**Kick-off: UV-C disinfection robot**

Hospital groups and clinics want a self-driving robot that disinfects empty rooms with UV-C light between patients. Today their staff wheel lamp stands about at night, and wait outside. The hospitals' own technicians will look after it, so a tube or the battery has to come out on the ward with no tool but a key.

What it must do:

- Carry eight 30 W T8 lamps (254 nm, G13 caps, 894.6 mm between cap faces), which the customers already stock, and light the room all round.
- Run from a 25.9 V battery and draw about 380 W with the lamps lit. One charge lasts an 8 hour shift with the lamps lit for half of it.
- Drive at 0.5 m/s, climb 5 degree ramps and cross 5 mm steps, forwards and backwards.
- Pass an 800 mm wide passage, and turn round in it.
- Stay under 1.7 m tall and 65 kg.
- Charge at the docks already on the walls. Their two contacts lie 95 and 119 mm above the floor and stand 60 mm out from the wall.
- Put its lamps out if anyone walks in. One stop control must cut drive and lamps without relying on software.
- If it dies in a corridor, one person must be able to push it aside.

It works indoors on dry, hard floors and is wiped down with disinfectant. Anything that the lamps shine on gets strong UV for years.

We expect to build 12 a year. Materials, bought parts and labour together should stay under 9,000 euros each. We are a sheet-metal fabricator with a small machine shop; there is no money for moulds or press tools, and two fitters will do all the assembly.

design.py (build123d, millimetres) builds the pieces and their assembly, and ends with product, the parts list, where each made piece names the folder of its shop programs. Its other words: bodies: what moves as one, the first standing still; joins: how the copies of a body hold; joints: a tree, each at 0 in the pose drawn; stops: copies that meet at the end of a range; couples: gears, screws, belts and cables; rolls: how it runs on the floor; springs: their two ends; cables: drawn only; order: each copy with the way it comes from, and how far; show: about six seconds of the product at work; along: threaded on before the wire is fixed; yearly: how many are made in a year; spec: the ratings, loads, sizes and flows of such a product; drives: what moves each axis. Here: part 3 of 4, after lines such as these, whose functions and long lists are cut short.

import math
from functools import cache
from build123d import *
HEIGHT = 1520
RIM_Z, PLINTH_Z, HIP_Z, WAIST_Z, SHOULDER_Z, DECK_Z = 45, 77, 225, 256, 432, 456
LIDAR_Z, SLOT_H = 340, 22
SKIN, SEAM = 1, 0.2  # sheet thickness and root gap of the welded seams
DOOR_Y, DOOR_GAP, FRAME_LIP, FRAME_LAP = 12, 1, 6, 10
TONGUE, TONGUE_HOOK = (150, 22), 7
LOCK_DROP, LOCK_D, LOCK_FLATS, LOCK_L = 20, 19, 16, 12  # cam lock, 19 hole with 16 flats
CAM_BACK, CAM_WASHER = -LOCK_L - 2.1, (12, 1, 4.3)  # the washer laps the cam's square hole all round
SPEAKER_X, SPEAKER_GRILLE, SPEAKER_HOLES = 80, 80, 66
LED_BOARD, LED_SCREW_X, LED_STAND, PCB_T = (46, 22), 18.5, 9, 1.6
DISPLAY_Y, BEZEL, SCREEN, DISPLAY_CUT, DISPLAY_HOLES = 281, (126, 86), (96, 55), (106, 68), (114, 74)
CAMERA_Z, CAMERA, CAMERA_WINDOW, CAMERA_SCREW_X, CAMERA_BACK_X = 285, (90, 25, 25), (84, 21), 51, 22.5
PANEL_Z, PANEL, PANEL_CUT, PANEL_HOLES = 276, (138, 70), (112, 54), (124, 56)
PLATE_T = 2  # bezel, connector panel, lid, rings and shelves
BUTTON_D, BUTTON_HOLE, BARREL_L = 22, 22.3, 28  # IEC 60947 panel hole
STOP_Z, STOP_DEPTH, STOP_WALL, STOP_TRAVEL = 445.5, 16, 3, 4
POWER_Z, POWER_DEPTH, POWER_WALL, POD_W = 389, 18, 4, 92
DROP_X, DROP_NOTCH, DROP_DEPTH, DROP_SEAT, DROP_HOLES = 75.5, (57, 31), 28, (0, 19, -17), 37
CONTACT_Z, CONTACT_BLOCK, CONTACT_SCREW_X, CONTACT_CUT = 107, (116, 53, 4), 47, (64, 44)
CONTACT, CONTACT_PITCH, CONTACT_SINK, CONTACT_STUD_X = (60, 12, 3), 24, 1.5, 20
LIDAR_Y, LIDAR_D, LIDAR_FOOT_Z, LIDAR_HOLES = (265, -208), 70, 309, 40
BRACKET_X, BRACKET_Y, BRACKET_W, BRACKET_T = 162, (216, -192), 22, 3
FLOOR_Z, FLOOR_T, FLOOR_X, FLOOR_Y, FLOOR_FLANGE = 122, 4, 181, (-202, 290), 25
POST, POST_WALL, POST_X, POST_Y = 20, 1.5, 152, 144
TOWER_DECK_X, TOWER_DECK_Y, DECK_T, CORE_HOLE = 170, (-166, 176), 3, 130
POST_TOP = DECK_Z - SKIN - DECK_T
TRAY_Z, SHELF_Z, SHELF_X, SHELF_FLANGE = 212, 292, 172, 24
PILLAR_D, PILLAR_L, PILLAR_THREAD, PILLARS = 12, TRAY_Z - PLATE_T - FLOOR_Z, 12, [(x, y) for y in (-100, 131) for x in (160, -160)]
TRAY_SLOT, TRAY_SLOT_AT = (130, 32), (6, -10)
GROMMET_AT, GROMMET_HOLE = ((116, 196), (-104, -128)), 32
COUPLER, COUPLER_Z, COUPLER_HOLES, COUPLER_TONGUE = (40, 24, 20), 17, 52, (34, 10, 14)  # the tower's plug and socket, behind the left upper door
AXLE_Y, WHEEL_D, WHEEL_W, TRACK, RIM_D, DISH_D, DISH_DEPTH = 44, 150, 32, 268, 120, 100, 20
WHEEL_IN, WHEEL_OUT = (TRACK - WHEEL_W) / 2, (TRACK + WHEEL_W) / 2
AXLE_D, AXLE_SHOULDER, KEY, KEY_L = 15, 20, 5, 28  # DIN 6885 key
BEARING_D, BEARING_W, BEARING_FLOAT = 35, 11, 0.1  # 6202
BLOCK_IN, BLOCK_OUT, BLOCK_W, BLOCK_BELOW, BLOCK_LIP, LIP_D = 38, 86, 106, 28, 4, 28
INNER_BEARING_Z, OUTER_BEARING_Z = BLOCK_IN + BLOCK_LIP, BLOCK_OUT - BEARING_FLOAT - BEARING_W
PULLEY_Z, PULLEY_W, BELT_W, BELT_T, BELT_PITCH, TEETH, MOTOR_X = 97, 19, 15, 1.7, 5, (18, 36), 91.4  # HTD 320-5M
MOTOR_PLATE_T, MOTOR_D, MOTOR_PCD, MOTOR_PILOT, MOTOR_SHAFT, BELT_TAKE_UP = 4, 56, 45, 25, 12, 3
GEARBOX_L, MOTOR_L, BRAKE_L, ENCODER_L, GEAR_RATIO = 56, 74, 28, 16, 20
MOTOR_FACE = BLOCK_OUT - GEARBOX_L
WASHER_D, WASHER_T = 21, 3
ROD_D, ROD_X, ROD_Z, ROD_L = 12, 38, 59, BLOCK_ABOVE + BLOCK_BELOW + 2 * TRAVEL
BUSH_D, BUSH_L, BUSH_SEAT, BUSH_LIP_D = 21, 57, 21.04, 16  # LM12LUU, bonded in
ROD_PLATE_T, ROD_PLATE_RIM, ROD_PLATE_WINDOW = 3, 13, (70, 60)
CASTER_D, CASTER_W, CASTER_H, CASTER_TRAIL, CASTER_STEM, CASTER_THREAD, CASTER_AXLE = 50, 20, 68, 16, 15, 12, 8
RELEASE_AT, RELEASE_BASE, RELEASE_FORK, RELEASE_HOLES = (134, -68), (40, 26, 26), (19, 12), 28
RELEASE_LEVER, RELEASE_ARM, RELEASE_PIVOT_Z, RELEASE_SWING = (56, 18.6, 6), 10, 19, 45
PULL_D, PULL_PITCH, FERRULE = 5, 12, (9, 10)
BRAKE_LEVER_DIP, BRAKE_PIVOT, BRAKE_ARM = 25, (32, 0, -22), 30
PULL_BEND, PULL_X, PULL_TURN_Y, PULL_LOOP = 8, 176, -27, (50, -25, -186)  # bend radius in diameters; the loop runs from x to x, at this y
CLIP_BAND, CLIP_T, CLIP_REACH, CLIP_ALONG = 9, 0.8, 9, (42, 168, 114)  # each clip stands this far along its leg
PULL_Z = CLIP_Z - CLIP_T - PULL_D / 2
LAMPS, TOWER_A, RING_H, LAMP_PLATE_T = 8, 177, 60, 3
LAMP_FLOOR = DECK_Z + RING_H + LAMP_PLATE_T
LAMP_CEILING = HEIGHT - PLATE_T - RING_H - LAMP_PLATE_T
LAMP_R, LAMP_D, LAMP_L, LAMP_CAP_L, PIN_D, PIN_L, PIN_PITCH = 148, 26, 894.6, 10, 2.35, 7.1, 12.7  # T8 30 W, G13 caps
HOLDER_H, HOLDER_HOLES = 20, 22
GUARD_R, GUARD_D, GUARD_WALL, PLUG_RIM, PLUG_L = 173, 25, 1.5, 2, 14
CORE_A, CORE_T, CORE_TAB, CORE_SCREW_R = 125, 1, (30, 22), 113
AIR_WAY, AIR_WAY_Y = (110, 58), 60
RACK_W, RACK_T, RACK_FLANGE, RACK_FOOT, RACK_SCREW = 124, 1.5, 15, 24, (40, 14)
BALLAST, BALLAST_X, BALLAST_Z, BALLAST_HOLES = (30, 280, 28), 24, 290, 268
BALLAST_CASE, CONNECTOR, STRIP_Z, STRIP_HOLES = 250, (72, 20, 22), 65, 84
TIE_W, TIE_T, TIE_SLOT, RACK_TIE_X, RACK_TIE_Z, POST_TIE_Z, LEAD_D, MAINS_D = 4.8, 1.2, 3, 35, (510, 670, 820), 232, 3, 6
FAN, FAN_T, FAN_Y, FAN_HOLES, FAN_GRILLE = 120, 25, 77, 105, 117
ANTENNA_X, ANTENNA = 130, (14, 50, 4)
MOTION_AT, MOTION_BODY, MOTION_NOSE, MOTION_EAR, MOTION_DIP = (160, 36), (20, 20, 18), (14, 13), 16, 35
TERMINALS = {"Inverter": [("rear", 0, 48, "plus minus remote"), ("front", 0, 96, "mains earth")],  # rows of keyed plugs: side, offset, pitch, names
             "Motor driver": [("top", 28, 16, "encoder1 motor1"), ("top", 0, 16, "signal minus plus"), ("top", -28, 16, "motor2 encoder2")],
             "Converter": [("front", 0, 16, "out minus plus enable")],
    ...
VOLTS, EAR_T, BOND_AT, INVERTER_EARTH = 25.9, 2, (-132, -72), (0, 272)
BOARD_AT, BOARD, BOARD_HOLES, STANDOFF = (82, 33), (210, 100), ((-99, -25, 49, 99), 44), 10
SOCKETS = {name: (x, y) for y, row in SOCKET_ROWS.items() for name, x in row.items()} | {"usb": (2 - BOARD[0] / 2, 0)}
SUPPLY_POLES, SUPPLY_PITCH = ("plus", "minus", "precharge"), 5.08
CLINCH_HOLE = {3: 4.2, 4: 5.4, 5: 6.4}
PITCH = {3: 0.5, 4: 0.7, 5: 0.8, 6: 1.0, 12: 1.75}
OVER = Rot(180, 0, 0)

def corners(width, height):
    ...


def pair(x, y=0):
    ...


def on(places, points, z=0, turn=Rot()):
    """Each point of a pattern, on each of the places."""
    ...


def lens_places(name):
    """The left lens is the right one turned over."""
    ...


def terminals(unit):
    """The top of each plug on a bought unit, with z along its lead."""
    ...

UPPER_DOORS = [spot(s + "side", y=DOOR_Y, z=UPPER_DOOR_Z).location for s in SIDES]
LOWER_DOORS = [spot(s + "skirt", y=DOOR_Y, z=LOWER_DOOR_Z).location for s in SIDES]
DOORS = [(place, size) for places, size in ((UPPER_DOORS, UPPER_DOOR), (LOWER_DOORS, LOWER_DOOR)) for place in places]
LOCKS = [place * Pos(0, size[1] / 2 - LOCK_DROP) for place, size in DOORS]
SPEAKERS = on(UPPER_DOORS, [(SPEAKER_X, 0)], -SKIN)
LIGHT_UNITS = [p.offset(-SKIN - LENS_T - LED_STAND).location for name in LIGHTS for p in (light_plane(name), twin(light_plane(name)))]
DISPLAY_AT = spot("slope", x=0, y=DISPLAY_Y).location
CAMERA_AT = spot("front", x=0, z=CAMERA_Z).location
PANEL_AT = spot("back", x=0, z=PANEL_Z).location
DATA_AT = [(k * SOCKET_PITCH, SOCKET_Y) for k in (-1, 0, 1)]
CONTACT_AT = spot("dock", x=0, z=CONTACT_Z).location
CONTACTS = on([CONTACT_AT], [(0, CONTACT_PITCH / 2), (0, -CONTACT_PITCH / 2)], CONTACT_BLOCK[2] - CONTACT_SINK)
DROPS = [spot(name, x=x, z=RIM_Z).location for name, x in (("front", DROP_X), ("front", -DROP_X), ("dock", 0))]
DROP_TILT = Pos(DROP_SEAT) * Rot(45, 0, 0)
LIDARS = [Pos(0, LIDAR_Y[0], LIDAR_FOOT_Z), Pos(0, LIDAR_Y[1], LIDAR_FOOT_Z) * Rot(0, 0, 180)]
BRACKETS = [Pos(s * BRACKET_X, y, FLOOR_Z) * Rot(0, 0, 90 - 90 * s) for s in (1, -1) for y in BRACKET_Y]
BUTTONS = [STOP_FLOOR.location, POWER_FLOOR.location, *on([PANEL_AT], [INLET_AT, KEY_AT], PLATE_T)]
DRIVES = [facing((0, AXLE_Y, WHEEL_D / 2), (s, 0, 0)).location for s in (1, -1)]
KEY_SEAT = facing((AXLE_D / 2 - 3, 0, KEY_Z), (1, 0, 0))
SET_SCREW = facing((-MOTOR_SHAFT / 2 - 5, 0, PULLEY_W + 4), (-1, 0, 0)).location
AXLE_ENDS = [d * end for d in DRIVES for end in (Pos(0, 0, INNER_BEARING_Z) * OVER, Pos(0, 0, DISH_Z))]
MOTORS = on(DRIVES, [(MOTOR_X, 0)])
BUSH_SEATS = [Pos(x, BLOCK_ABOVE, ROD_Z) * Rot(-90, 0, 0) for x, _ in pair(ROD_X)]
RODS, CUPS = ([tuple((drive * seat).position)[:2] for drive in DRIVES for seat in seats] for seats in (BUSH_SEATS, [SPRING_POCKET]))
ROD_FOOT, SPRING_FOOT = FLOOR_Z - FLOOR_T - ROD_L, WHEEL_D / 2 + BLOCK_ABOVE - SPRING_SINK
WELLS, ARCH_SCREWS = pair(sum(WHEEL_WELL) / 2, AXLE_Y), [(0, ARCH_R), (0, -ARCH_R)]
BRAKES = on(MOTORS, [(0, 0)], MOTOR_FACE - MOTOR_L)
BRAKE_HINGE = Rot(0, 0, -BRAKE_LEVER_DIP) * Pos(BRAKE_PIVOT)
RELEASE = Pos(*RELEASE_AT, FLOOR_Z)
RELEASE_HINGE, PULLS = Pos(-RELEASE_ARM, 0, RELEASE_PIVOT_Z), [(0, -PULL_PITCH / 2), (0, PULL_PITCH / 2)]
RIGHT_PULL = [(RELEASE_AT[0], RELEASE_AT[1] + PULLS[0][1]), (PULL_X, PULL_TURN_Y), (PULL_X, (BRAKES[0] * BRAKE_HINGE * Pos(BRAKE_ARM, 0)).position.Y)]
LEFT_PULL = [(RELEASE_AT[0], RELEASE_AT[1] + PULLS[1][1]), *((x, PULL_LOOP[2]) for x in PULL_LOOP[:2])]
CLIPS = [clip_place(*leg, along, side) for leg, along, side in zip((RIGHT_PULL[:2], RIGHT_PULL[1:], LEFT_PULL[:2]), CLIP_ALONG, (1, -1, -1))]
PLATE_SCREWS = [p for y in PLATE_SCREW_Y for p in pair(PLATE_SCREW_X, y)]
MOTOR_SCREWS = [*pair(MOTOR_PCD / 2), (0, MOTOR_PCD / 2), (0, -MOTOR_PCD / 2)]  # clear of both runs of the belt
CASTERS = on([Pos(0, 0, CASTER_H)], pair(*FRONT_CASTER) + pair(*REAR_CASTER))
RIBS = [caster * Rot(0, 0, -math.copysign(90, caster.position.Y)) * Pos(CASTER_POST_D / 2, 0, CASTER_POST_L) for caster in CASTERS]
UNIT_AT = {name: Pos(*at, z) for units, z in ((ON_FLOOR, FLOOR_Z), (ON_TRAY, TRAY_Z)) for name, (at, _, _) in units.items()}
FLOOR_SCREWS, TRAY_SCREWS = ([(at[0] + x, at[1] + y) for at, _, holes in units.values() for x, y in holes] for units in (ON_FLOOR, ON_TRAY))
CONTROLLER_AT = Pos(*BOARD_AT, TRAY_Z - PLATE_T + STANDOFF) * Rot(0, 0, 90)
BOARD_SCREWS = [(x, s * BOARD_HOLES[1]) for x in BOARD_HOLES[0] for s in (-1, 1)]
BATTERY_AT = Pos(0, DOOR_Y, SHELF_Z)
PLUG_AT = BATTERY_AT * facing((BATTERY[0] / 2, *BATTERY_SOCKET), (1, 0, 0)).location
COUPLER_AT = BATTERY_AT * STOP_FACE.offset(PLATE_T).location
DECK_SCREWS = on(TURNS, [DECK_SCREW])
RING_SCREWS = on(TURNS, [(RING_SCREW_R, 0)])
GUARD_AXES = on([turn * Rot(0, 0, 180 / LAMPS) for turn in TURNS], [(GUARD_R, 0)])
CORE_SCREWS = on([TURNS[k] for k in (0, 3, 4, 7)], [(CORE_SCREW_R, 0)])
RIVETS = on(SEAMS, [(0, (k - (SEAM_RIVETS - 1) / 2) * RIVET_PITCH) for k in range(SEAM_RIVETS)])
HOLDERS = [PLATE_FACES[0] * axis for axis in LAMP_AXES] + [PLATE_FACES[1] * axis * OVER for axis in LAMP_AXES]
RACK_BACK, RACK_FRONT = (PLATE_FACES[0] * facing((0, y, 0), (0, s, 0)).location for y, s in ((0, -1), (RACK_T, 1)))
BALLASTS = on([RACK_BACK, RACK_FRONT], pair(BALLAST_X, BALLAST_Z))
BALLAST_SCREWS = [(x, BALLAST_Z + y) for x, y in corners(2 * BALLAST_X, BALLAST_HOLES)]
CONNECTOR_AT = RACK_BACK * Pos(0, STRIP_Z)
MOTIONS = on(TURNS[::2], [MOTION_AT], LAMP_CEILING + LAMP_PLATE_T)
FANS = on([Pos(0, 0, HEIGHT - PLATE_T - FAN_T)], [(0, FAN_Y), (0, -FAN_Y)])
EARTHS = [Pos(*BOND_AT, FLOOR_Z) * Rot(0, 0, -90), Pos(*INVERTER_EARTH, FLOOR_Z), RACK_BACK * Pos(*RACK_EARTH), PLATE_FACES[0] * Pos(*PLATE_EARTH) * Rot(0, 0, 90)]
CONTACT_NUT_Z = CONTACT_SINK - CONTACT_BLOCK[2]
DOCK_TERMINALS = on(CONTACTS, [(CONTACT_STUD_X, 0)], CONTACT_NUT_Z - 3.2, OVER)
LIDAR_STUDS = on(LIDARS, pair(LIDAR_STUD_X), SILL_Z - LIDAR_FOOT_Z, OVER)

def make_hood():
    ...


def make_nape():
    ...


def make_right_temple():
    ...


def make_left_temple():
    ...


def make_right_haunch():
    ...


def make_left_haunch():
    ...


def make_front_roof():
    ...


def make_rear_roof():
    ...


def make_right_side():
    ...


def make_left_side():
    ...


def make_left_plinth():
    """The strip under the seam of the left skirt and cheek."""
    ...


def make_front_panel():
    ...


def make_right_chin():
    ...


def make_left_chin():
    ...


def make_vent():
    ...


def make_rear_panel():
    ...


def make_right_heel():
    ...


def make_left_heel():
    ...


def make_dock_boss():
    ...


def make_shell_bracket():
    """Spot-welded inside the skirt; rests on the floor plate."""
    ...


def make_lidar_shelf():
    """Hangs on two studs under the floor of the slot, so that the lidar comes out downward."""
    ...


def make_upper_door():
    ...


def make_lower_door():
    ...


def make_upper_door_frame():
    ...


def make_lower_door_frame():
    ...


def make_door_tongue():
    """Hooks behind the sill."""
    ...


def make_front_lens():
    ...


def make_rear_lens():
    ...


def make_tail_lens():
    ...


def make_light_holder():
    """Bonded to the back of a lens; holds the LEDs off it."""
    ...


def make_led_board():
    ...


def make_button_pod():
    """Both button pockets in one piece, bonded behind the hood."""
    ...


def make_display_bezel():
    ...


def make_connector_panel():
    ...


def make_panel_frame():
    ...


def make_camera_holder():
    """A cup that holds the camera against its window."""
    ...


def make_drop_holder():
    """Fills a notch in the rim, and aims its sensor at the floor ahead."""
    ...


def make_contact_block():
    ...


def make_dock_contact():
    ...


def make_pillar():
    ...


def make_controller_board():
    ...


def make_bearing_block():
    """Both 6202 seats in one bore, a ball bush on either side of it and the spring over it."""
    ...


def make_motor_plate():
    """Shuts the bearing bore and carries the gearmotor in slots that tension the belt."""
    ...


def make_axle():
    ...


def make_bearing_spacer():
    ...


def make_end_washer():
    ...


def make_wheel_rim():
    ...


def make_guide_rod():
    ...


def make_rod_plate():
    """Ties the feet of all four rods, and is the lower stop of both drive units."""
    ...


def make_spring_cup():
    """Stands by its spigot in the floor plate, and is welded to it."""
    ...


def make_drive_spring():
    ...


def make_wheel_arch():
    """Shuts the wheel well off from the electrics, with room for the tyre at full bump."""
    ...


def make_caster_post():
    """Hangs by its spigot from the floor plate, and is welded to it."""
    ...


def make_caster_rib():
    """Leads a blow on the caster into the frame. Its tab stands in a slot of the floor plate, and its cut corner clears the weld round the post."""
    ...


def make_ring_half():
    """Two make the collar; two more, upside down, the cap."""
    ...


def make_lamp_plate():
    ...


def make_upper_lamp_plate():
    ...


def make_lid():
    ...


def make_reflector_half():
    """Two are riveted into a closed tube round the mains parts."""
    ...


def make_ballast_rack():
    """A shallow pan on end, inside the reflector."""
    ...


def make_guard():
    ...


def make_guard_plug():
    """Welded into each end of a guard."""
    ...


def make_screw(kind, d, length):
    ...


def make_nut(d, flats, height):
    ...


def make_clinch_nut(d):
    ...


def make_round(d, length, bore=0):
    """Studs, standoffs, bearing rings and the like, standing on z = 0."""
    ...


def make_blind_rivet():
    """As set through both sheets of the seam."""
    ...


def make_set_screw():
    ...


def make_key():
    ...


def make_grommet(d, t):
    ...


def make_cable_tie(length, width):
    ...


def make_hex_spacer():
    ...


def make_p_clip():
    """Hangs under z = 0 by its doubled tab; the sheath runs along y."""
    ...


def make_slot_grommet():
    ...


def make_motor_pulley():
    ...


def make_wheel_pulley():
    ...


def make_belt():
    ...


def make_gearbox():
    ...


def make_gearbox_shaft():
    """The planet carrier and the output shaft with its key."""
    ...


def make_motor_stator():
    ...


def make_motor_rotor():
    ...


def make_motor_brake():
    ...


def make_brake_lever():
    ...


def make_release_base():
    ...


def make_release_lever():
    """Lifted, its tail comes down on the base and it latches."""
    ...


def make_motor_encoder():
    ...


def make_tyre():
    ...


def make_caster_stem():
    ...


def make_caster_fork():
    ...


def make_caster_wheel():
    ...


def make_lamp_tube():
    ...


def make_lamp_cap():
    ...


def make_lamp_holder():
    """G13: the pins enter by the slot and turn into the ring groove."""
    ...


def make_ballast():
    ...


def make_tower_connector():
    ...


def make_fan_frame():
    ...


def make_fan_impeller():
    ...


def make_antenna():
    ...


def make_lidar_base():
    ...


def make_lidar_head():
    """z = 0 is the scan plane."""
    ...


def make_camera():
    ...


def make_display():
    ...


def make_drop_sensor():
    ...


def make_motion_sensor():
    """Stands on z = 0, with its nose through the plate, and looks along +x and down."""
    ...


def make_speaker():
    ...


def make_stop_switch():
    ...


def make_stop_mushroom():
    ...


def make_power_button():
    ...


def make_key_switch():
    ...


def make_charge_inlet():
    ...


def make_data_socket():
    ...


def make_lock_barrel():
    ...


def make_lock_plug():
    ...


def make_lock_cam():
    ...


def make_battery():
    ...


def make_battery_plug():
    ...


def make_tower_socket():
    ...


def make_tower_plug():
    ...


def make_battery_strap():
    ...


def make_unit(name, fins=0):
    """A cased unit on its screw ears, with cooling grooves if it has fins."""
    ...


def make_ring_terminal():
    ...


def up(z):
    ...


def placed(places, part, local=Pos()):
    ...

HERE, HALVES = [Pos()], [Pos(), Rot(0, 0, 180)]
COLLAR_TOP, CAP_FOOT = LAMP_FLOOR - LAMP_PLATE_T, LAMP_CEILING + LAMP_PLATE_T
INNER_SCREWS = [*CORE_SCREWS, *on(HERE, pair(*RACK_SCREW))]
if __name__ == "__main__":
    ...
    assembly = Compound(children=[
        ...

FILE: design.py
        *placed(on([COUPLER_AT], pair(COUPLER_HOLES / 2), EAR_T), make_nut(4, 7, 3.2)),  # Socket nut
        COUPLER_AT * make_tower_socket(),  # Tower socket-1
        COUPLER_AT * make_tower_plug(),  # Tower plug-1
        *placed(DECK_SCREWS, make_clinch_nut(5), up(POST_TOP) * OVER),  # Deck nut
        *placed(on(HERE, PILLARS, FLOOR_Z), make_pillar()),  # Pillar
        *placed(on(HERE, PILLARS, FLOOR_Z - FLOOR_T, OVER) + on(HERE, PILLARS, TRAY_Z), make_screw("cap", 5, 12)),  # Pillar screw
        *placed(on(HERE, GROMMET_AT, FLOOR_Z), make_grommet(GROMMET_HOLE, FLOOR_T)),  # Grommet
        up(POST_TOP + DECK_T) * make_grommet(CORE_HOLE, DECK_T),  # Deck grommet-1
        Pos(-POST_X - MAINS_D / 2, DOOR_Y + POST_Y, POST_TIE_Z) * make_cable_tie(POST + MAINS_D, POST),  # Post tie-1
        Pos(*TRAY_SLOT_AT, TRAY_Z) * make_slot_grommet(),  # Tray grommet-1

        *placed(DRIVES, make_bearing_block()),  # Bearing block
        *placed([d * s for d in DRIVES for s in BUSH_SEATS], make_round(BUSH_D, BUSH_L, ROD_D + 0.03), up(-BUSH_L)),  # Ball bush
        *placed([d * up(z) for d in DRIVES for z in (INNER_BEARING_Z, OUTER_BEARING_Z)], make_round(BEARING_D, BEARING_W, 21.5)),  # Bearing outer ring
        *placed([d * up(z) for d in DRIVES for z in (INNER_BEARING_Z, OUTER_BEARING_Z)], make_round(21.4, BEARING_W, AXLE_D)),  # Bearing inner ring
        *placed(DRIVES, make_bearing_spacer(), up(INNER_BEARING_Z + BEARING_W)),  # Bearing spacer
        *placed(DRIVES, make_axle()),  # Axle
        *placed(DRIVES, make_key(), KEY_SEAT.location),  # Key
        *placed(DRIVES, make_wheel_pulley(), up(PULLEY_Z)),  # Wheel pulley
        *placed(DRIVES, make_wheel_rim()),  # Wheel rim
        *placed(DRIVES, make_tyre(), up(WHEEL_IN)),  # Tyre
        *placed(AXLE_ENDS, make_end_washer()),  # End washer
        *placed(AXLE_ENDS, make_screw("cap", 6, 14), up(WASHER_T)),  # End screw
        *placed(DRIVES, make_motor_plate(), up(BLOCK_OUT)),  # Motor plate
        *placed(on(DRIVES, PLATE_SCREWS, BLOCK_OUT + MOTOR_PLATE_T), make_screw("cap", 5, 14)),  # Plate screw
        *placed(on(MOTORS, MOTOR_SCREWS, BLOCK_OUT + MOTOR_PLATE_T), make_screw("cap", 5, 12)),  # Motor screw
        *placed(MOTORS, make_gearbox(), up(MOTOR_FACE)),  # Gearbox
        *placed(MOTORS, make_gearbox_shaft(), up(MOTOR_FACE)),  # Gearbox shaft
        *placed(MOTORS, make_motor_stator(), up(MOTOR_FACE)),  # Motor stator
        *placed(MOTORS, make_motor_rotor(), up(MOTOR_FACE)),  # Motor rotor
        *placed(BRAKES, make_motor_brake()),  # Motor brake
        *placed(BRAKES, make_brake_lever(), BRAKE_HINGE),  # Brake lever
        *placed(MOTORS, make_motor_encoder(), up(MOTOR_FACE - MOTOR_L - BRAKE_L)),  # Motor encoder
        *placed(MOTORS, make_motor_pulley(), up(PULLEY_Z)),  # Motor pulley
        *placed(MOTORS, make_set_screw(), up(PULLEY_Z) * SET_SCREW),  # Set screw
        *placed(DRIVES, make_belt(), up(PULLEY_Z + (PULLEY_W - BELT_W) / 2)),  # Belt
        *placed(on(HERE, RODS, ROD_FOOT), make_guide_rod()),  # Guide rod
        Pos(0, AXLE_Y, ROD_FOOT) * make_rod_plate(),  # Rod plate-1
        *placed(on(HERE, RODS, FLOOR_Z) + on(HERE, RODS, ROD_FOOT - ROD_PLATE_T, OVER), make_screw("button", 6, 16)),  # Rod screw
        *placed(on(HERE, CUPS, FLOOR_Z), make_spring_cup()),  # Spring cup
        *placed(on(HERE, CUPS, SPRING_FOOT), make_drive_spring()),  # Drive spring
        *placed(on(HERE, WELLS, FLOOR_Z), make_wheel_arch()),  # Wheel arch
        *placed(on(on(HERE, WELLS), ARCH_SCREWS, FLOOR_Z - FLOOR_T, OVER), make_screw("tapping", 2.9, 13)),  # Arch screw
        RELEASE * make_release_base(),  # Release base-1
        RELEASE * RELEASE_HINGE * make_release_lever(),  # Release lever-1
        *placed(on([RELEASE], pair(RELEASE_HOLES / 2), -FLOOR_T, OVER), make_screw("cap", 4, 10)),  # Release screw
        *placed(CLIPS, make_hex_spacer()),  # Clip spacer
        *placed(CLIPS, make_p_clip()),  # Sheath clip
        *placed(CLIPS, make_screw("button", 4, 8), up(-2 * CLIP_T) * OVER),  # Clip screw

        *placed(CASTERS, make_caster_stem()),  # Caster stem
        *placed(CASTERS, make_caster_fork()),  # Caster fork
        *placed(CASTERS, make_caster_wheel(), Pos(0, -CASTER_TRAIL, CASTER_D / 2 - CASTER_H) * Rot(0, 90, 0)),  # Caster wheel
        *placed(CASTERS, make_caster_post()),  # Caster post
        *placed(RIBS, make_caster_rib()),  # Caster rib

        UNIT_AT["Inverter"] * make_unit("Inverter", fins=9),  # Inverter-1
        UNIT_AT["Motor driver"] * make_unit("Motor driver"),  # Motor driver-1
        UNIT_AT["Converter"] * make_unit("Converter", fins=6),  # Converter-1
        UNIT_AT["Fuse block"] * make_unit("Fuse block"),  # Fuse block-1
        UNIT_AT["Contactor"] * make_unit("Contactor"),  # Contactor-1
        UNIT_AT["Lamp relay"] * make_unit("Lamp relay"),  # Lamp relay-1
        UNIT_AT["Charge diode"] * make_unit("Charge diode"),  # Charge diode-1
        UNIT_AT["Computer"] * make_unit("Computer", fins=12),  # Computer-1
        UNIT_AT["Amplifier"] * make_unit("Amplifier"),  # Amplifier-1
        UNIT_AT["Main fuse"] * make_unit("Main fuse"),  # Main fuse-1
        *placed(on(HERE, FLOOR_SCREWS, FLOOR_Z + EAR_T) + on(HERE, TRAY_SCREWS, TRAY_Z + EAR_T), make_screw("cap", 4, 6)),  # Unit screw
        *placed(on(HERE, TRAY_SCREWS, TRAY_Z - PLATE_T, OVER), make_clinch_nut(4)),  # Tray nut
        *placed(EARTHS, make_ring_terminal()),  # Earth terminal
        *placed(EARTHS, make_screw("cap", 4, 6), up(0.8)),  # Earth screw
        *placed([earth * up(-t) * OVER for earth, t in zip(EARTHS[2:], (RACK_T, LAMP_PLATE_T))], make_clinch_nut(4)),  # Earth nut
        *placed(on([CONTROLLER_AT], BOARD_SCREWS, -STANDOFF), make_round(CLINCH_HOLE[3], STANDOFF, 3)),  # Standoff
        CONTROLLER_AT * make_controller_board(),  # Controller board-1
        *placed(on([CONTROLLER_AT], BOARD_SCREWS, PCB_T), make_screw("button", 3, 6)),  # Board screw
        BATTERY_AT * make_battery(),  # Battery-1
        PLUG_AT * make_battery_plug(),  # Battery plug-1
        BATTERY_AT * make_battery_strap(),  # Battery strap-1

        make_right_side(),  # Right side-1
        make_left_side(),  # Left side-1
        make_left_plinth(),  # Left plinth-1
        make_front_panel(),  # Front panel-1

        make_rear_panel(),  # Rear panel-1
        make_right_chin(),  # Right chin-1
        make_left_chin(),  # Left chin-1
        make_right_heel(),  # Right heel-1
        make_left_heel(),  # Left heel-1
        make_vent(),  # Vent-1
        make_dock_boss(),  # Dock boss-1
        *placed(LIDARS, make_lidar_shelf()),  # Lidar shelf
        *placed(BRACKETS, make_shell_bracket()),  # Shell bracket
        *placed(BRACKETS, make_clinch_nut(5), up(BRACKET_T)),  # Bracket nut
        *placed(BRACKETS, make_screw("cap", 5, 10), up(-FLOOR_T) * OVER),  # Bracket screw
        *placed(UPPER_DOORS, make_upper_door_frame()),  # Upper door frame
        *placed(LOWER_DOORS, make_lower_door_frame()),  # Lower door frame
        *placed(UPPER_DOORS, make_upper_door()),  # Upper door
        *placed(LOWER_DOORS, make_lower_door()),  # Lower door
        *placed([p * Pos(0, (TONGUE[1] - size[1]) / 2 - TONGUE_HOOK, -SKIN) for p, size in DOORS], make_door_tongue()),  # Door tongue
        *placed(LOCKS, make_lock_barrel()),  # Lock barrel
        *placed(LOCKS, make_lock_plug()),  # Lock plug
        *placed(LOCKS, make_nut(LOCK_D, 22, 3), up(-SKIN) * OVER),  # Lock nut
        *placed(LOCKS, make_lock_cam()),  # Lock cam
        *placed(LOCKS, make_round(*CAM_WASHER), up(CAM_BACK) * OVER),  # Cam washer
        *placed(LOCKS, make_screw("button", 4, 8), up(CAM_BACK - CAM_WASHER[1]) * OVER),  # Cam screw
        *placed(SPEAKERS, make_speaker()),  # Speaker
        *placed(on(SPEAKERS, corners(SPEAKER_HOLES, SPEAKER_HOLES), SKIN, OVER), make_round(3, 8)),  # Speaker stud
        *placed(on(SPEAKERS, corners(SPEAKER_HOLES, SPEAKER_HOLES), -2, OVER), make_nut(3, 5.5, 2.4)),  # Speaker nut

        *placed(LIDARS, make_lidar_base()),  # Lidar base
        *placed(LIDARS, make_lidar_head(), up(LIDAR_Z - LIDAR_FOOT_Z)),  # Lidar head
        *placed(LIDAR_STUDS, make_round(3, 6)),  # Lidar stud
        *placed(LIDAR_STUDS, make_nut(3, 5.5, 2.4), up(2 * SKIN)),  # Lidar nut
        *placed(on(LIDARS, corners(LIDAR_HOLES, LIDAR_HOLES), -SKIN, OVER), make_screw("button", 3, 6)),  # Lidar screw
        CAMERA_AT * up(-SKIN) * make_camera_holder(),  # Camera holder-1
        CAMERA_AT * up(-SKIN - CAMERA[2] - 0.3) * make_camera(),  # Camera-1
        *placed(on([CAMERA_AT], pair(CAMERA_BACK_X), -SKIN - CAMERA[2] - 3.3, OVER), make_screw("button", 3, 6)),  # Camera screw
        *placed(on([CAMERA_AT], pair(CAMERA_SCREW_X)) + on([d * DROP_TILT for d in DROPS], pair(DROP_HOLES / 2), 1.5), make_screw("tapping", 2.9, 9.5)),  # Sensor screw
        *placed(DROPS, make_drop_holder()),  # Drop holder
        *placed(DROPS, make_drop_sensor(), DROP_TILT),  # Drop sensor
        CONTACT_AT * make_contact_block(),  # Contact block-1
        *placed(CONTACTS, make_dock_contact()),  # Dock contact
        *placed(on(CONTACTS, pair(CONTACT_STUD_X), CONTACT[2], OVER), make_round(4, 15)),  # Contact stud
        *placed(on(CONTACTS, pair(CONTACT_STUD_X), CONTACT_NUT_Z, OVER) + [t * up(0.8) for t in DOCK_TERMINALS], make_nut(4, 7, 3.2)),  # Contact nut
        *placed(DOCK_TERMINALS, make_ring_terminal()),  # Dock terminal
        *placed(on([CONTACT_AT], pair(CONTACT_SCREW_X), -SKIN, OVER), make_clinch_nut(4)),  # Boss nut
        *placed(on([CONTACT_AT], pair(CONTACT_SCREW_X), CONTACT_BLOCK[2]), make_screw("button", 4, 8)),  # Boss screw
        PANEL_AT * make_connector_panel(),  # Connector panel-1
        PANEL_AT * up(PLATE_T) * make_panel_frame(),  # Panel frame-1
        *placed(on([PANEL_AT], corners(*PANEL_HOLES), -SKIN, OVER), make_clinch_nut(3)),  # Panel nut
        *placed(on([PANEL_AT], corners(*PANEL_HOLES), 2 * PLATE_T), make_screw("button", 3, 8)),  # Panel screw
        *placed(on([PANEL_AT], DATA_AT, PLATE_T), make_data_socket()),  # Data socket
        BUTTONS[0] * make_stop_switch(),  # Stop switch-1
        BUTTONS[0] * make_stop_mushroom(),  # Stop mushroom-1
        BUTTONS[1] * make_power_button(),  # Power button-1
        BUTTONS[2] * make_charge_inlet(),  # Charge inlet-1
        BUTTONS[3] * make_key_switch(),  # Key switch-1
        *placed([b * up(-t) * OVER for b, t in zip(BUTTONS, (STOP_WALL, POWER_WALL, PLATE_T, PLATE_T))], make_nut(BUTTON_D, 25, 3)),  # Button nut

        make_hood(),  # Hood-1
        make_nape(),  # Nape-1
        make_right_temple(),  # Right temple-1
        make_left_temple(),  # Left temple-1
        make_right_haunch(),  # Right haunch-1
        make_left_haunch(),  # Left haunch-1
        make_front_roof(),  # Front roof-1
        make_rear_roof(),  # Rear roof-1
        make_button_pod(),  # Button pod-1
        DISPLAY_AT * up(-SKIN) * make_display(),  # Display-1
        DISPLAY_AT * make_display_bezel(),  # Display bezel-1
        *placed(on([DISPLAY_AT], corners(*DISPLAY_HOLES), PLATE_T), make_screw("button", 3, 8)),  # Bezel screw
        *placed(lens_places("Front lens"), make_front_lens()),  # Front lens
        *placed(lens_places("Rear lens"), make_rear_lens()),  # Rear lens
        *placed(lens_places("Tail lens"), make_tail_lens()),  # Tail lens
        *placed(LIGHT_UNITS, make_light_holder()),  # Light holder
        *placed(LIGHT_UNITS, make_led_board(), up(-PCB_T)),  # LED board
        *placed(on(LIGHT_UNITS, pair(LED_SCREW_X), -PCB_T, OVER), make_screw("tapping", 2.2, 6.5)),  # Light screw

        *placed([up(DECK_Z) * h for h in HALVES] + [up(HEIGHT - PLATE_T) * OVER * h for h in HALVES], make_ring_half()),  # Ring half
        *placed([p * s for p in (up(COLLAR_TOP - PLATE_T) * OVER, up(CAP_FOOT + PLATE_T), up(HEIGHT - 2 * PLATE_T) * OVER) for s in RING_SCREWS], make_clinch_nut(4)),  # Ring nut
        *placed([p * s for p in (up(LAMP_FLOOR), up(LAMP_CEILING) * OVER, up(HEIGHT)) for s in RING_SCREWS], make_screw("button", 4, 8)),  # Ring screw
        *placed(DECK_SCREWS, make_screw("cap", 5, 10), up(DECK_Z + PLATE_T)),  # Deck screw
        up(COLLAR_TOP) * make_lamp_plate(),  # Lamp plate-1
        up(LAMP_CEILING) * make_upper_lamp_plate(),  # Upper lamp plate-1
        *placed(MOTIONS, make_motion_sensor()),  # Motion sensor
        *placed(on(MOTIONS, [(-MOTION_EAR, 0)], -LAMP_PLATE_T), make_round(3, 10)),  # Motion stud
        *placed(on(MOTIONS, [(-MOTION_EAR, 0)], EAR_T), make_nut(3, 5.5, 2.4)),  # Motion nut
        *placed(HOLDERS, make_lamp_holder()),  # Lamp holder
        *placed(on(HOLDERS, [(0, HOLDER_HOLES / 2), (0, -HOLDER_HOLES / 2)], -LAMP_PLATE_T, OVER), make_screw("button", 3, 8)),  # Holder screw
        *placed(HOLDERS[:LAMPS], make_lamp_tube(), up(HOLDER_H + LAMP_CAP_L)),  # UV-C lamp
        *placed([h * end for end in (up(HOLDER_H), up(HOLDER_H + LAMP_L) * OVER) for h in HOLDERS[:LAMPS]], make_lamp_cap()),  # End cap
        *placed(GUARD_AXES, make_guard(), up(LAMP_FLOOR + PLUG_RIM)),  # Guard
        *placed([g * end for end in (up(LAMP_FLOOR), up(LAMP_CEILING) * OVER) for g in GUARD_AXES], make_guard_plug()),  # Guard plug
        *placed([g * end for end in (up(COLLAR_TOP) * OVER, up(CAP_FOOT)) for g in GUARD_AXES], make_screw("cap", 6, 16)),  # Guard screw
        *placed([up(LAMP_FLOOR) * h for h in HALVES], make_reflector_half()),  # Reflector half
        *placed([up(LAMP_FLOOR) * r for r in RIVETS], make_blind_rivet()),  # Seam rivet
        *placed([s * end for end in (up(LAMP_FLOOR + CORE_T), up(LAMP_CEILING - CORE_T) * OVER) for s in CORE_SCREWS], make_clinch_nut(4)),  # Reflector nut
        up(LAMP_FLOOR) * make_ballast_rack(),  # Ballast rack-1
        *placed([s * end for end in (up(LAMP_FLOOR + RACK_T), up(LAMP_CEILING - RACK_T) * OVER) for s in INNER_SCREWS[4:]] + on([RACK_BACK], pair(STRIP_HOLES / 2, STRIP_Z), -RACK_T, OVER), make_clinch_nut(4)),  # Rack nut
        *placed([s * end for end in (up(COLLAR_TOP) * OVER, up(CAP_FOOT)) for s in INNER_SCREWS], make_screw("button", 4, 8)),  # Core screw
        *placed(BALLASTS, make_ballast()),  # Ballast
        *placed(on([RACK_BACK], BALLAST_SCREWS, 1) + on([RACK_BACK], pair(STRIP_HOLES / 2, STRIP_Z), EAR_T), make_screw("button", 4, 8)),  # Rack screw
        *placed(on([RACK_FRONT], BALLAST_SCREWS, 1), make_nut(4, 7, 3.2)),  # Ballast nut
        *placed([Pos(0, RACK_T / 2, LAMP_FLOOR + z) for z in RACK_TIE_Z], make_cable_tie(2 * RACK_TIE_X, RACK_T + 2 * LEAD_D + 0.4)),  # Rack tie
        CONNECTOR_AT * make_tower_connector(),  # Tower connector-1
        up(HEIGHT - PLATE_T) * make_lid(),  # Lid-1
        *placed(FANS, make_fan_frame()),  # Fan frame
        *placed(FANS, make_fan_impeller(), up(3.1)),  # Fan impeller
        *placed(on(FANS, corners(FAN_HOLES, FAN_HOLES), FAN_T + PLATE_T), make_screw("button", 4, 35)),  # Fan screw
        *placed(on(FANS, corners(FAN_HOLES, FAN_HOLES), 0, OVER), make_nut(4, 7, 3.2)),  # Fan nut
        Pos(ANTENNA_X, 0, HEIGHT) * make_antenna(),  # Antenna-1
    ])


# ======== Wiring
BACKWARD, SIDEWAYS = OVER, Rot(0, 90, 0)  # turn a lead to -z or +x of its seat
LEAD_PITCH, BEND = 8, 4  # bend radius in diameters
TOWER_LEADS = {"motion": -12, "fans": -4, "aerial": 4, "mains": 12}


def numbered(name, places, local):
    return {f"{name} {k}": place * local for k, place in enumerate(places, 1)}


def ballast_end(x, end):
    return Pos(x, end * BALLAST_CASE / 2, BALLAST[2] / 2) * Rot(-90 * end, 0, 0)


PORTS = {  # where each lead leaves its part
    **{f"{unit} {name}": UNIT_AT[unit] * place for unit in TERMINALS for name, place in terminals(unit).items()},
    **{f"Board {name}": CONTROLLER_AT * Pos(*at, PCB_T + 1) for name, at in SOCKETS.items()},
    **{f"Board {name}": CONTROLLER_AT * Pos(*SOCKETS["supply"], PCB_T + 1) * Pos((k - 1) * SUPPLY_PITCH, 0) for k, name in enumerate(SUPPLY_POLES)},
    "Board usb": CONTROLLER_AT * Pos(*SOCKETS["usb"], PCB_T + 5) * Rot(0, -90, 0),
    **{f"Battery {name}": PLUG_AT * Pos(x, 0, 14) for name, x in (("plus", 12), ("key", 0), ("minus", -12))},
    **{f"Tower {name}": CONNECTOR_AT * Pos(x, -CONNECTOR[1] / 2, 14) * Rot(90, 0, 0) for name, x in TOWER_LEADS.items()},
    **{f"Plug {name}": COUPLER_AT * Pos(x, 1.5 * COUPLER[1], COUPLER[2] / 2) * Rot(-90, 0, 0) for name, x in TOWER_LEADS.items()},
    **{f"Socket {name}": COUPLER_AT * Pos(x, -COUPLER[1] / 2, COUPLER[2] / 2) * Rot(90, 0, 0) for name, x in TOWER_LEADS.items()},
    **{f"Tower {name}": CONNECTOR_AT * Pos((k - 4) * LEAD_PITCH, CONNECTOR[1] / 2, 14) * Rot(-90, 0, 0)
       for k, name in enumerate(("ballast 3", "ballast 2", "earth 3", "sensors", "antenna", "fan", "earth 4", "ballast 1", "ballast 4"))},
    **numbered("Ballast", BALLASTS, ballast_end(0, -1)),
    **numbered("Motor", MOTORS, Pos(MOTOR_D / 2 - 1, 0, MOTOR_FACE - MOTOR_L + 12) * SIDEWAYS),
    **numbered("Brake", MOTORS, Pos(MOTOR_D / 2, 0, MOTOR_FACE - MOTOR_L - 12) * SIDEWAYS),
    **numbered("Encoder", MOTORS, Pos(22, 0, MOTOR_FACE - MOTOR_L - BRAKE_L - ENCODER_L / 2) * SIDEWAYS),
    **numbered("Lidar", LIDARS, Pos(0, -LIDAR_D / 2, 8) * Rot(90, 0, 0)),
    **numbered("Data", on([PANEL_AT], DATA_AT), Pos(0, 0, PLATE_T - 22) * BACKWARD),
    **numbered("Drop", DROPS, DROP_TILT * BACKWARD),
    **numbered("Motion in", MOTIONS, Pos(-MOTION_BODY[0] / 2, -5, 12) * SIDEWAYS * BACKWARD),
    **numbered("Motion out", MOTIONS, Pos(-MOTION_BODY[0] / 2, 5, 12) * SIDEWAYS * BACKWARD),
    **numbered("Ferrule", on([RELEASE], PULLS), Pos(0, 0, -FERRULE[1]) * BACKWARD),
    **numbered("Abutment", BRAKES, BRAKE_HINGE * Pos(BRAKE_ARM, 0, -BRAKE_PIVOT[2])),
    **numbered("Light", LIGHT_UNITS, Pos(0, 0, -PCB_T - 1) * BACKWARD),
    **numbered("Speaker", SPEAKERS, Pos(0, 0, -26) * BACKWARD),
    **numbered("Dock", DOCK_TERMINALS, Pos(17, 0, 2) * SIDEWAYS),
    **numbered("Inlet", on(BUTTONS[2:3], pair(4)), Pos(0, 0, -BARREL_L) * BACKWARD),
    **numbered("Earth", EARTHS, Pos(17, 0, 2) * SIDEWAYS),
    **numbered("Fan", [FANS[0], FANS[1] * Rot(0, 0, 180)], Pos(FAN / 2, 0, FAN_T / 2) * SIDEWAYS),
    **{name: BUTTONS[k] * Pos(0, 0, -BARREL_L) * BACKWARD for name, k in (("Stop", 0), ("Power", 1), ("Key", 3))},
    "Fan link": FANS[0] * Pos(-FAN / 2, 0, FAN_T / 2) * SIDEWAYS * BACKWARD,
    "Release": RELEASE * Pos(-RELEASE_ARM, -RELEASE_BASE[1] / 2, RELEASE_FORK[1] / 2) * Rot(90, 0, 0),
    "Camera": CAMERA_AT * Pos(0, 0, -SKIN - CAMERA[2] - 0.3) * BACKWARD,
    "Display": DISPLAY_AT * Pos(0, 0, -SKIN - 12) * BACKWARD,
    "Antenna": Pos(ANTENNA_X, 0, HEIGHT) * BACKWARD,
}


def waypoint(body, at, way):
    return [body, [round(v, 2) for v in at], [round(v, 4) for v in way]]


def run(d, colour, *route, bend=BEND):
    """A cable along straight lines, rounded at each corner."""
    route = [Vector(p) for p in route]
    ways = [(b - a).normalized() for a, b in zip(route, route[1:])]
    marks = [(route[0], ways[0])]
    for corner, before, after in zip(route[1:], ways, ways[1:]):
        radius, half = bend * d, math.radians(before.get_angle(after) / 2)
        back, crown = radius * math.tan(half), corner + (after - before).normalized() * radius * (1 / math.cos(half) - 1)
        marks += [(corner - before * back, before), (crown, (before + after).normalized()), (corner + after * back, after)]
    marks += [(route[-1], ways[-1])]
    marks = [mark for mark, following in zip(marks, marks[1:]) if (following[0] - mark[0]).length > 1] + marks[-1:]
    return {"d": d, "finish": f"{colour} plastic", "through": [waypoint("chassis", *mark) for mark in marks]}


def cable(d, colour, start, end, *bends, bend=BEND):
    return run(d, colour, PORTS[start].position, *bends, PORTS[end].position, bend=bend)


def hanging(hand, *route, bend=BEND):
    """A cable that ends on a sprung drive unit. Its last bend is a free loop, which follows the unit up and down."""
    lead = cable(*route, bend=bend)
    return lead | {"through": [*lead["through"][:-4], [f"{hand} drive", *lead["through"][-1][1:]]]}


def pull_cable(k, hand, plan, last):
    """A Bowden cable from the release lever to the lever of one brake."""
    sheath = hanging(hand, PULL_D, "black", f"Ferrule {k}", f"Abutment {k}", *((x, y, PULL_Z) for x, y in plan), last, bend=PULL_BEND)
    start, end = RELEASE * Pos(*PULLS[k - 1], RELEASE_PIVOT_Z - RELEASE_LEVER[2] / 2), BRAKES[k - 1] * BRAKE_HINGE * Pos(BRAKE_ARM, 0, 3)
    return sheath | {"through": [waypoint("brake release", start.position, (0, 0, -1)), *sheath["through"], waypoint(f"{hand} brake", end.position, sheath["through"][-1][2])]}


def ahead_of(port, distance):
    return (PORTS[port] * Pos(0, 0, distance)).position


def up_the_rack(x, side, out):
    """The corners of a lead that climbs one face of the rack under its ties, and then leans out to y = out in the air way."""
    face, foot = RACK_T / 2 + side * (RACK_T + LEAD_D + 0.4) / 2, LAMP_FLOOR + BALLAST_Z + BALLAST_CASE / 2
    return [(x, RACK_T / 2 + side * (RACK_T + BALLAST[2]) / 2, foot + 25), (x, face, foot + 70), (x, face, LAMP_CEILING - 90), (x, out, LAMP_CEILING - 30)]


def lamp_lead(k):
    """Two cores from a ballast, through an air way, round the lamp plate and into the back of holder k."""
    lamp, end = k % LAMPS, 1 if k >= LAMPS else -1
    port = (BALLASTS[(3, 2, 1, 0)[lamp // 2]] * ballast_end(LEAD_PITCH * (1 if lamp % 2 else -1), end)).position
    holder, side = HOLDERS[k].position, math.copysign(1, port.Y)
    out, beyond = side * AIR_WAY_Y, holder.Z + end * (LAMP_PLATE_T + 18)
    inside = up_the_rack(port.X, side, out) if end > 0 else [port - (0, 0, 15), (port.X, out, port.Z - 60)]
    return run(LEAD_D, "white", port, *inside, (port.X, out, beyond), (holder.X, holder.Y, beyond), holder)


def riser(d, colour, start, end, x, *bends):
    """From the tower connector, between the ballasts and up into the cap."""
    port = PORTS[start].position
    return cable(d, colour, start, end, *([port + (0, 0, 20), (x, port.Y, port.Z + 60)] if x else []), *up_the_rack(x, -1, -42), *bends)


# Rails:
#   25.9 V, 40 A: battery (the key switch wakes its BMS, which precharges the bus), main fuse, fuse block with the negative bus, which is bonded to the frame.
#     The pack runs from 21 to 29.4 V. Motor driver, inverter, converter, controller board, dock and inlet each have their own minus lead to that bus.
#   25.9 V, 15 A fuse: contactor, motor driver. Channel 1 and 2 each feed a motor (7 A at peak) and read its encoder. The board fills the driver's
#     capacitors through 47 ohm and the precharge lead (1.5 mm2), and reads their voltage on it, before it closes the contactor.
#   25.9 V, 20 A fuse: inverter, which runs only while the board feeds its remote input, and reports its output back.
#   230 V, 1.3 A: inverter, lamp relay, tower socket and plug, tower connector, four ballasts, eight tubes. The relay closes before the inverter starts,
#     so it takes no inrush, and its mirror contact reports back.
#   12 V, 5 A: 5 A fuse, converter (on while the board is), computer. Its USB ports give 5 V, 3 A to lidars, camera, display, amplifier and rear sockets.
#   25.9 V, 3 A fuse: controller board, which the power button latches on; 1.6 A with the pack empty.
#   24 V regulated, 2.5 A, 1.2 A in use: converter on the controller board, 9 to 36 V in. The board's switches feed contactor, driver enable, lamp relay,
#     inverter remote and both brakes on the high side, so that a core chafed to the frame turns nothing on, and both fans and six lights on the low side.
#   5 V, 0.5 A: converter on the controller board, for its logic, three drop sensors, four motion sensors, the release lever's switch and the read-back contacts.
#   29.4 V, 20 A in: dock contacts and inlet, each through its own ideal diode, then a 25 A fuse. The battery can't feed back into either.
# The stop button's first contact feeds contactor, brakes and inverter remote; its second the lamp relay and, by a core of the signal lead, the driver's
# safe-torque-off input. Either contact alone cuts the drives and puts the tubes out. The stop, the watchdog, a live inlet or the brake release lever
# latch the drives off in hardware: twisting the stop out starts nothing, and a fresh request is taken only while the contactor's mirror contact
# (two cores of its coil lead) shows it open. Each motion sensor has its own core in the six-core lead and holds it high while all is clear:
# a person, a dead sensor or a parted lead latches the tubes off. Leads with different jobs have plugs of different families or pole counts.
# Earth runs from the inverter to its own screws on the frame, the rack and the lower lamp plate. Screw seats are masked from the powder,
# which bonds shell, hood, rings, guards and reflector to these.
# Each line gives diameter, colour, both ends and the corners between them.
MAINS_X, MAINS_Y = -POST_X - POST / 2 - MAINS_D / 2, DOOR_Y + POST_Y
CABLES = [
    *(lamp_lead(k) for k in range(2 * LAMPS)),
    *(cable(4, "orange", f"Tower ballast {k}", f"Ballast {k}") for k in (1, 2)),
    cable(4, "orange", "Tower ballast 3", "Ballast 3", (-32, -12, 632), (-68, -12, 632), (-68, 48, 632), (-24, 48, 632), (-24, 16, 632)),
    cable(4, "orange", "Tower ballast 4", "Ballast 4", (32, -12, 632), (68, -12, 632), (68, 48, 632), (24, 48, 632), (24, 16, 632)),
    cable(3, "yellow", "Tower earth 3", "Earth 3", (-16, -16, 636), (-16, -40, 636), (44, -40, 636), (44, -4, 636)),
    cable(3, "yellow", "Tower earth 4", "Earth 4", (16, -16, 616), (16, -40, 616), (84, -40, 616), (84, 0, 616), (84, 0, 520)),
    riser(LEAD_D, "grey", "Tower fan", "Fan 1", 5, (5, -42, 1466), (80, -42, 1466), (80, FAN_Y, 1466), ahead_of("Fan 1", 20)),
    cable(LEAD_D, "grey", "Fan link", "Fan 2", ahead_of("Fan link", 20), ahead_of("Fan 2", 20)),
    riser(LEAD_D, "grey", "Tower sensors", "Motion in 4", -5, (-5, -42, 1470), ahead_of("Motion in 4", 30)),
    *(cable(LEAD_D, "grey", f"Motion out {a}", f"Motion in {b}", ahead_of(f"Motion out {a}", 30), ahead_of(f"Motion in {b}", 30)) for a, b in ((4, 1), (1, 2), (2, 3))),
    riser(2, "black", "Tower antenna", "Antenna", 0, (0, -42, 1484), (0, 0, 1484), (ANTENNA_X, 0, 1484)),
    # The tower's tail, which ends in its plug
    *(cable(d, colour, f"Tower {name}", f"Plug {name}", ahead_of(f"Tower {name}", 18), (x, -46, 524), (x, -46, z), (PORTS[f"Plug {name}"].position.X, -46, z),
            ahead_of(f"Plug {name}", z - PORTS[f"Plug {name}"].position.Z))
      for (name, x), d, colour, z in zip(TOWER_LEADS.items(), (LEAD_D, LEAD_D, 2, MAINS_D), ("grey", "grey", "black", "orange"), (436, 430, 424, 416))),
    # Mains in the base
    cable(MAINS_D, "orange", "Inverter mains", "Lamp relay in", (-48, 272, 150), (-48, 272, 204), (-104, 272, 204)),
    cable(MAINS_D, "orange", "Lamp relay out", "Socket mains", (-116, 272, 192), (MAINS_X, 272, 192), (MAINS_X, MAINS_Y, 192), (MAINS_X, MAINS_Y, 268), ahead_of("Socket mains", 29)),
    # Brake release
    pull_cable(1, "right", RIGHT_PULL, ahead_of("Abutment 1", 40)),
    pull_cable(2, "left", LEFT_PULL, ahead_of("Abutment 2", PORTS["Abutment 2"].position.X - PULL_LOOP[1])),
    # Battery and fuses
    cable(5, "red", "Battery plus", "Main fuse in", (196, -48, 322), (196, -48, 268), (196, -88, 268), (156, -88, 268), (156, -36, 268)),
    cable(5, "red", "Main fuse out", "Fuse block feed", (156, -4, 264), (4, -4, 264), (4, 36, 264), (4, 36, 200), (4, -32, 200), (-80, -32, 200)),
    cable(5, "black", "Battery minus", "Fuse block return", (204, -72, 322), (204, -72, 260), (204, -28, 260), (8, -28, 260), (8, -68, 260), (8, -68, 200), (-80, -68, 200)),
    cable(3, "grey", "Key", "Battery key", (39, -156, 285), (188, -156, 284), (188, -60, 284), (188, -60, 322)),
    cable(3, "yellow", "Fuse block bond", "Earth 1", (-96, -68, 172), (-132, -68, 172), (-132, -104, 172), (-132, -104, 124)),
    # Drives
    cable(4, "red", "Fuse block drives", "Contactor in", (-72, -32, 192), (20, -32, 192), (20, 0, 192), (68, 0, 192), (68, -60, 192)),
    cable(4, "red", "Contactor out", "Motor driver plus", (80, -60, 192), (80, 44, 192), (16, 44, 192)),
    cable(4, "black", "Fuse block drives-", "Motor driver minus", (-72, -68, 188), (-72, 44, 188), (0, 44, 188)),
    cable(3, "grey", "Board driver", "Motor driver signal", (124, 65, 244), (124, 0, 244), (8, 0, 244), (8, 0, 184), (-16, 0, 184), (-16, 44, 184)),
    cable(3, "grey", "Board contactor", "Contactor coil", (40, -6, 240), (12, -4, 240), (12, -4, 188), (92, -4, 188), (92, -60, 188)),
    cable(3, "red", "Board precharge", "Contactor precharge", (40, 108, 252), (16, 108, 252), (16, 10, 252), (16, 10, 198), (80, 10, 198), (80, -74, 198)),
    cable(3, "grey", "Board release", "Release", (124, -17, 244), (96, -17, 244), (96, -128, 244), (96, -128, 128), (124, -128, 128)),
    hanging("right", 5, "black", "Motor driver motor1", "Motor 1", (8, 72, 176), (8, 12, 176), (116, 12, 176), (116, 188, 176), (116, 188, 75), (-32, 188, 75)),
    hanging("right", 3, "grey", "Board brake 1", "Brake 1", (40, 21, 240), (12, 20, 240), (12, 20, 180), (122, 20, 180), (122, 196, 180), (122, 196, 75), (-56, 196, 75)),
    hanging("right", 3, "grey", "Motor driver encoder1", "Encoder 1", (-8, 72, 180), (110, 72, 180), (110, 204, 180), (110, 204, 75), (-80, 204, 75)),
    hanging("left", 5, "black", "Motor driver motor2", "Motor 2", (-8, 16, 176), (-104, 16, 176), (-104, -120, 176), (-104, -120, 75), (32, -120, 75)),
    hanging("left", 3, "grey", "Board brake 2", "Brake 2", (40, 35, 240), (12, 36, 240), (12, 36, 164), (12, -128, 164), (-104, -128, 164), (-104, -128, 75), (56, -128, 75)),
    hanging("left", 3, "grey", "Motor driver encoder2", "Encoder 2", (8, 16, 168), (8, -136, 168), (-104, -136, 168), (-104, -136, 75), (80, -136, 75)),
    # Inverter, lamp relay and tower socket
    cable(4, "red", "Fuse block lamps", "Inverter plus", (-96, -32, 184), (-96, 64, 184), (-48, 64, 184), (-48, 64, 150)),
    cable(4, "black", "Fuse block lamps-", "Inverter minus", (-88, -68, 184), (-88, 60, 184), (0, 60, 184), (0, 60, 150)),
    cable(3, "yellow", "Inverter earth", "Earth 2", (48, 272, 150), (76, 272, 152), (76, 272, 124)),
    cable(3, "grey", "Board inverter", "Inverter remote", (40, 49, 240), (8, 48, 240), (8, 48, 176), (48, 48, 176), (48, 48, 150)),
    cable(3, "grey", "Board lamp relay", "Lamp relay coil", (40, -40, 240), (0, -40, 240), (0, 4, 240), (0, 4, 180), (-116, 4, 180), (-116, 244, 180), (-92, 244, 180), (-92, 272, 180)),
    cable(3, "grey", "Board motion", "Socket motion", (124, -33, 280), (124, 92, 280), (-172, 92, 280)),
    cable(3, "grey", "Board fans", "Socket fans", (40, 63, 276), (40, 112, 276), (-172, 112, 276), (-172, 84, 276)),
    cable(2, "black", "Computer antenna", "Socket aerial", (-53, 76, 233), (-52, 76, 284), (-172, 76, 284)),
    # Charging
    cable(4, "red", "Dock 1", "Charge diode dock", (64, -237, 119), (64, -204, 120), (64, -204, 88), (32, -204, 88), (32, -236, 88), (68, -236, 88), (68, -236, 132), (68, -88, 132), (68, -88, 172), (24, -88, 172)),
    cable(4, "black", "Dock 2", "Fuse block dock-", (64, -237, 95), (64, -236, 136), (64, -200, 136), (64, -200, 176), (-56, -200, 176), (-56, -68, 176)),
    cable(4, "red", "Inlet 1", "Charge diode inlet", (4, -204, 285), (4, -204, 172), (-52, -204, 172), (-52, -88, 172), (-8, -88, 172)),
    cable(4, "black", "Inlet 2", "Fuse block inlet-", (-4, -204, 285), (-4, -204, 240), (-4, -36, 240), (-4, -36, 184), (-4, -68, 184), (-64, -68, 184)),
    cable(4, "red", "Charge diode out", "Fuse block charge", (-8, -72, 176), (-56, -72, 176), (-56, -32, 176)),
    cable(3, "grey", "Board charge", "Charge diode sense", (124, -5, 256), (-4, -4, 256), (-4, -4, 176), (-4, -72, 176), (24, -72, 176)),
    # Computer. The speaker leads hang in a slack loop, so that the upper doors can be set down
    cable(3, "red", "Fuse block converter", "Converter plus", (-64, -32, 182), (-64, -107, 182), (-64, -107, 137), (8, -107, 137)),
    cable(3, "black", "Fuse block converter-", "Converter minus", (-52, -50, 174), (-8, -50, 174), (-8, -114, 174), (-8, -114, 137)),
    cable(3, "grey", "Board converter", "Converter enable", (124, -51, 240), (124, -84, 240), (16, -84, 240), (16, -60, 240), (16, -60, 192), (24, -110, 192), (24, -110, 137)),
    cable(4, "black", "Converter out", "Computer power", (-24, -112, 137), (-124, -112, 136), (-124, -144, 136), (-125, -144, 233)),
    cable(4, "blue", "Computer controller", "Board usb", (-45, -96, 233), (-44, -96, 268), (84, -96, 268), (82, -96, 227)),
    cable(4, "blue", "Computer lidar1", "Lidar 1", (-117, 108, 233), (-116, 108, 280), (0, 108, 280), (0, 208, 280), (0, 208, 317)),
    cable(4, "blue", "Computer lidar2", "Lidar 2", (-61, -136, 233), (-60, -136, 316), (0, -136, 317)),
    cable(4, "blue", "Computer camera", "Camera", (-101, 92, 233), (-100, 92, 284), (-100, 204, 284), (0, 204, 285)),
    cable(4, "blue", "Computer display", "Display", (-85, 156, 233), (-84, 156, 360), (-84, 228, 360), (0, 228, 362)),
    cable(4, "blue", "Computer data1", "Data 1", (-77, -132, 233), (-76, -132, 296), (-36, -132, 296), (-36, -132, 260)),
    cable(4, "blue", "Computer data2", "Data 2", (-93, -152, 233), (-92, -152, 296), (0, -152, 296), (0, -152, 260)),
    cable(4, "blue", "Computer data3", "Data 3", (-109, -148, 233), (-108, -148, 296), (36, -148, 296), (36, -148, 260)),
    cable(3, "blue", "Computer amplifier", "Amplifier usb", (-69, 120, 233), (-68, 120, 260), (-117, 118, 260)),
    cable(3, "grey", "Amplifier speaker1", "Speaker 1", (-105, 118, 256), (-72, 120, 256), (-72, 96, 256), (-72, 96, 280), (128, 96, 280), (128, 124, 280), (188, 124, 280), (188, 124, 216), (188, 92, 216), (188, 92, 344)),
    cable(3, "grey", "Amplifier speaker2", "Speaker 2", (-93, 118, 256), (-92, 92, 256), (-92, 92, 280), (-92, -100, 280), (-188, -100, 280), (-188, -100, 216), (-188, -68, 216), (-188, -68, 344)),
    # Controller
    cable(3, "red", "Fuse block controller", "Board plus", (-88, -32, 174), (-88, 10, 174), (12, 10, 174), (12, 10, 258), (12, 98, 258), (40, 98, 258)),
    cable(3, "black", "Fuse block controller-", "Board minus", (-100, -50, 200), (-100, 18, 200), (-4, 18, 200), (-4, 18, 256), (-4, 103, 256), (40, 103, 256)),
    cable(4, "yellow", "Board stop", "Stop", (40, -22, 276), (40, -152, 276), (40, -152, 352), (0, -152, 350)),

    cable(3, "grey", "Board power", "Power", (40, -56, 272), (40, -156, 272), (40, -156, 388), (40, -200, 388), (0, -200, 389)),
    cable(3, "grey", "Board drop 1", "Drop 1", (124, 21, 244), (168, 20, 244), (168, 280, 244), (168, 280, 88), (76, 280, 90)),
    cable(3, "grey", "Board drop 2", "Drop 2", (124, 35, 240), (168, 36, 240), (168, 276, 240), (168, 276, 96), (-76, 276, 94)),
    cable(3, "grey", "Board drop 3", "Drop 3", (124, 49, 244), (0, 48, 244), (0, 8, 244), (0, 8, 172), (0, -208, 172), (0, -208, 81)),
    cable(4, "grey", "Board light 1", "Light 1", (111, -47, 244), (172, -48, 244), (172, 180, 244), (172, 180, 384), (172, 233, 385)),
    cable(4, "grey", "Board light 2", "Light 2", (111, -33, 248), (-8, -32, 248), (-8, 176, 248), (-8, 176, 384), (-88, 177, 385)),
    cable(4, "grey", "Board light 3", "Light 3", (111, -19, 244), (112, -152, 244), (176, -152, 244), (176, -152, 392), (176, -209, 393)),
    cable(4, "grey", "Board light 4", "Light 4", (111, -5, 244), (-4, -4, 244), (-4, -156, 244), (-4, -156, 424), (-104, -157, 422)),
    cable(4, "grey", "Board light 5", "Light 5", (111, 21, 248), (112, -180, 248), (112, -180, 312), (140, -180, 314)),
    cable(4, "grey", "Board light 6", "Light 6", (111, 35, 252), (112, -160, 252), (112, -160, 324), (-112, -160, 325)),
]


# ======== The product
def made(name, material, finish, **more):
    return {name: {"folder": name.lower().replace(" ", "_"), "material": material, "finish": finish, **more}}


def bought(name, what, finish, grams, material="ABS", threads=(), **more):
    return {name: {"bought": what, "finish": finish, "material": material, "grams": grams, **({"threads": list(threads)} if threads else {}), **more}}


def thread(d, at, z0, z1, male=False, pitch=None):
    return {"male": male, "d": d, "pitch": pitch or PITCH[d], "from": [*at, z0], "to": [*at, z1]}


def some(name, first, last=None):
    return [f"{name}-{k}" for k in range(first, (last or first) + 1)]


def point(place, local=(0, 0, 0)):
    return [round(v, 3) for v in (place * Pos(local)).position]


def way(place, local=(0, 0, 1)):
    return [round(v, 5) for v in (place * Pos(local)).position - place.position]
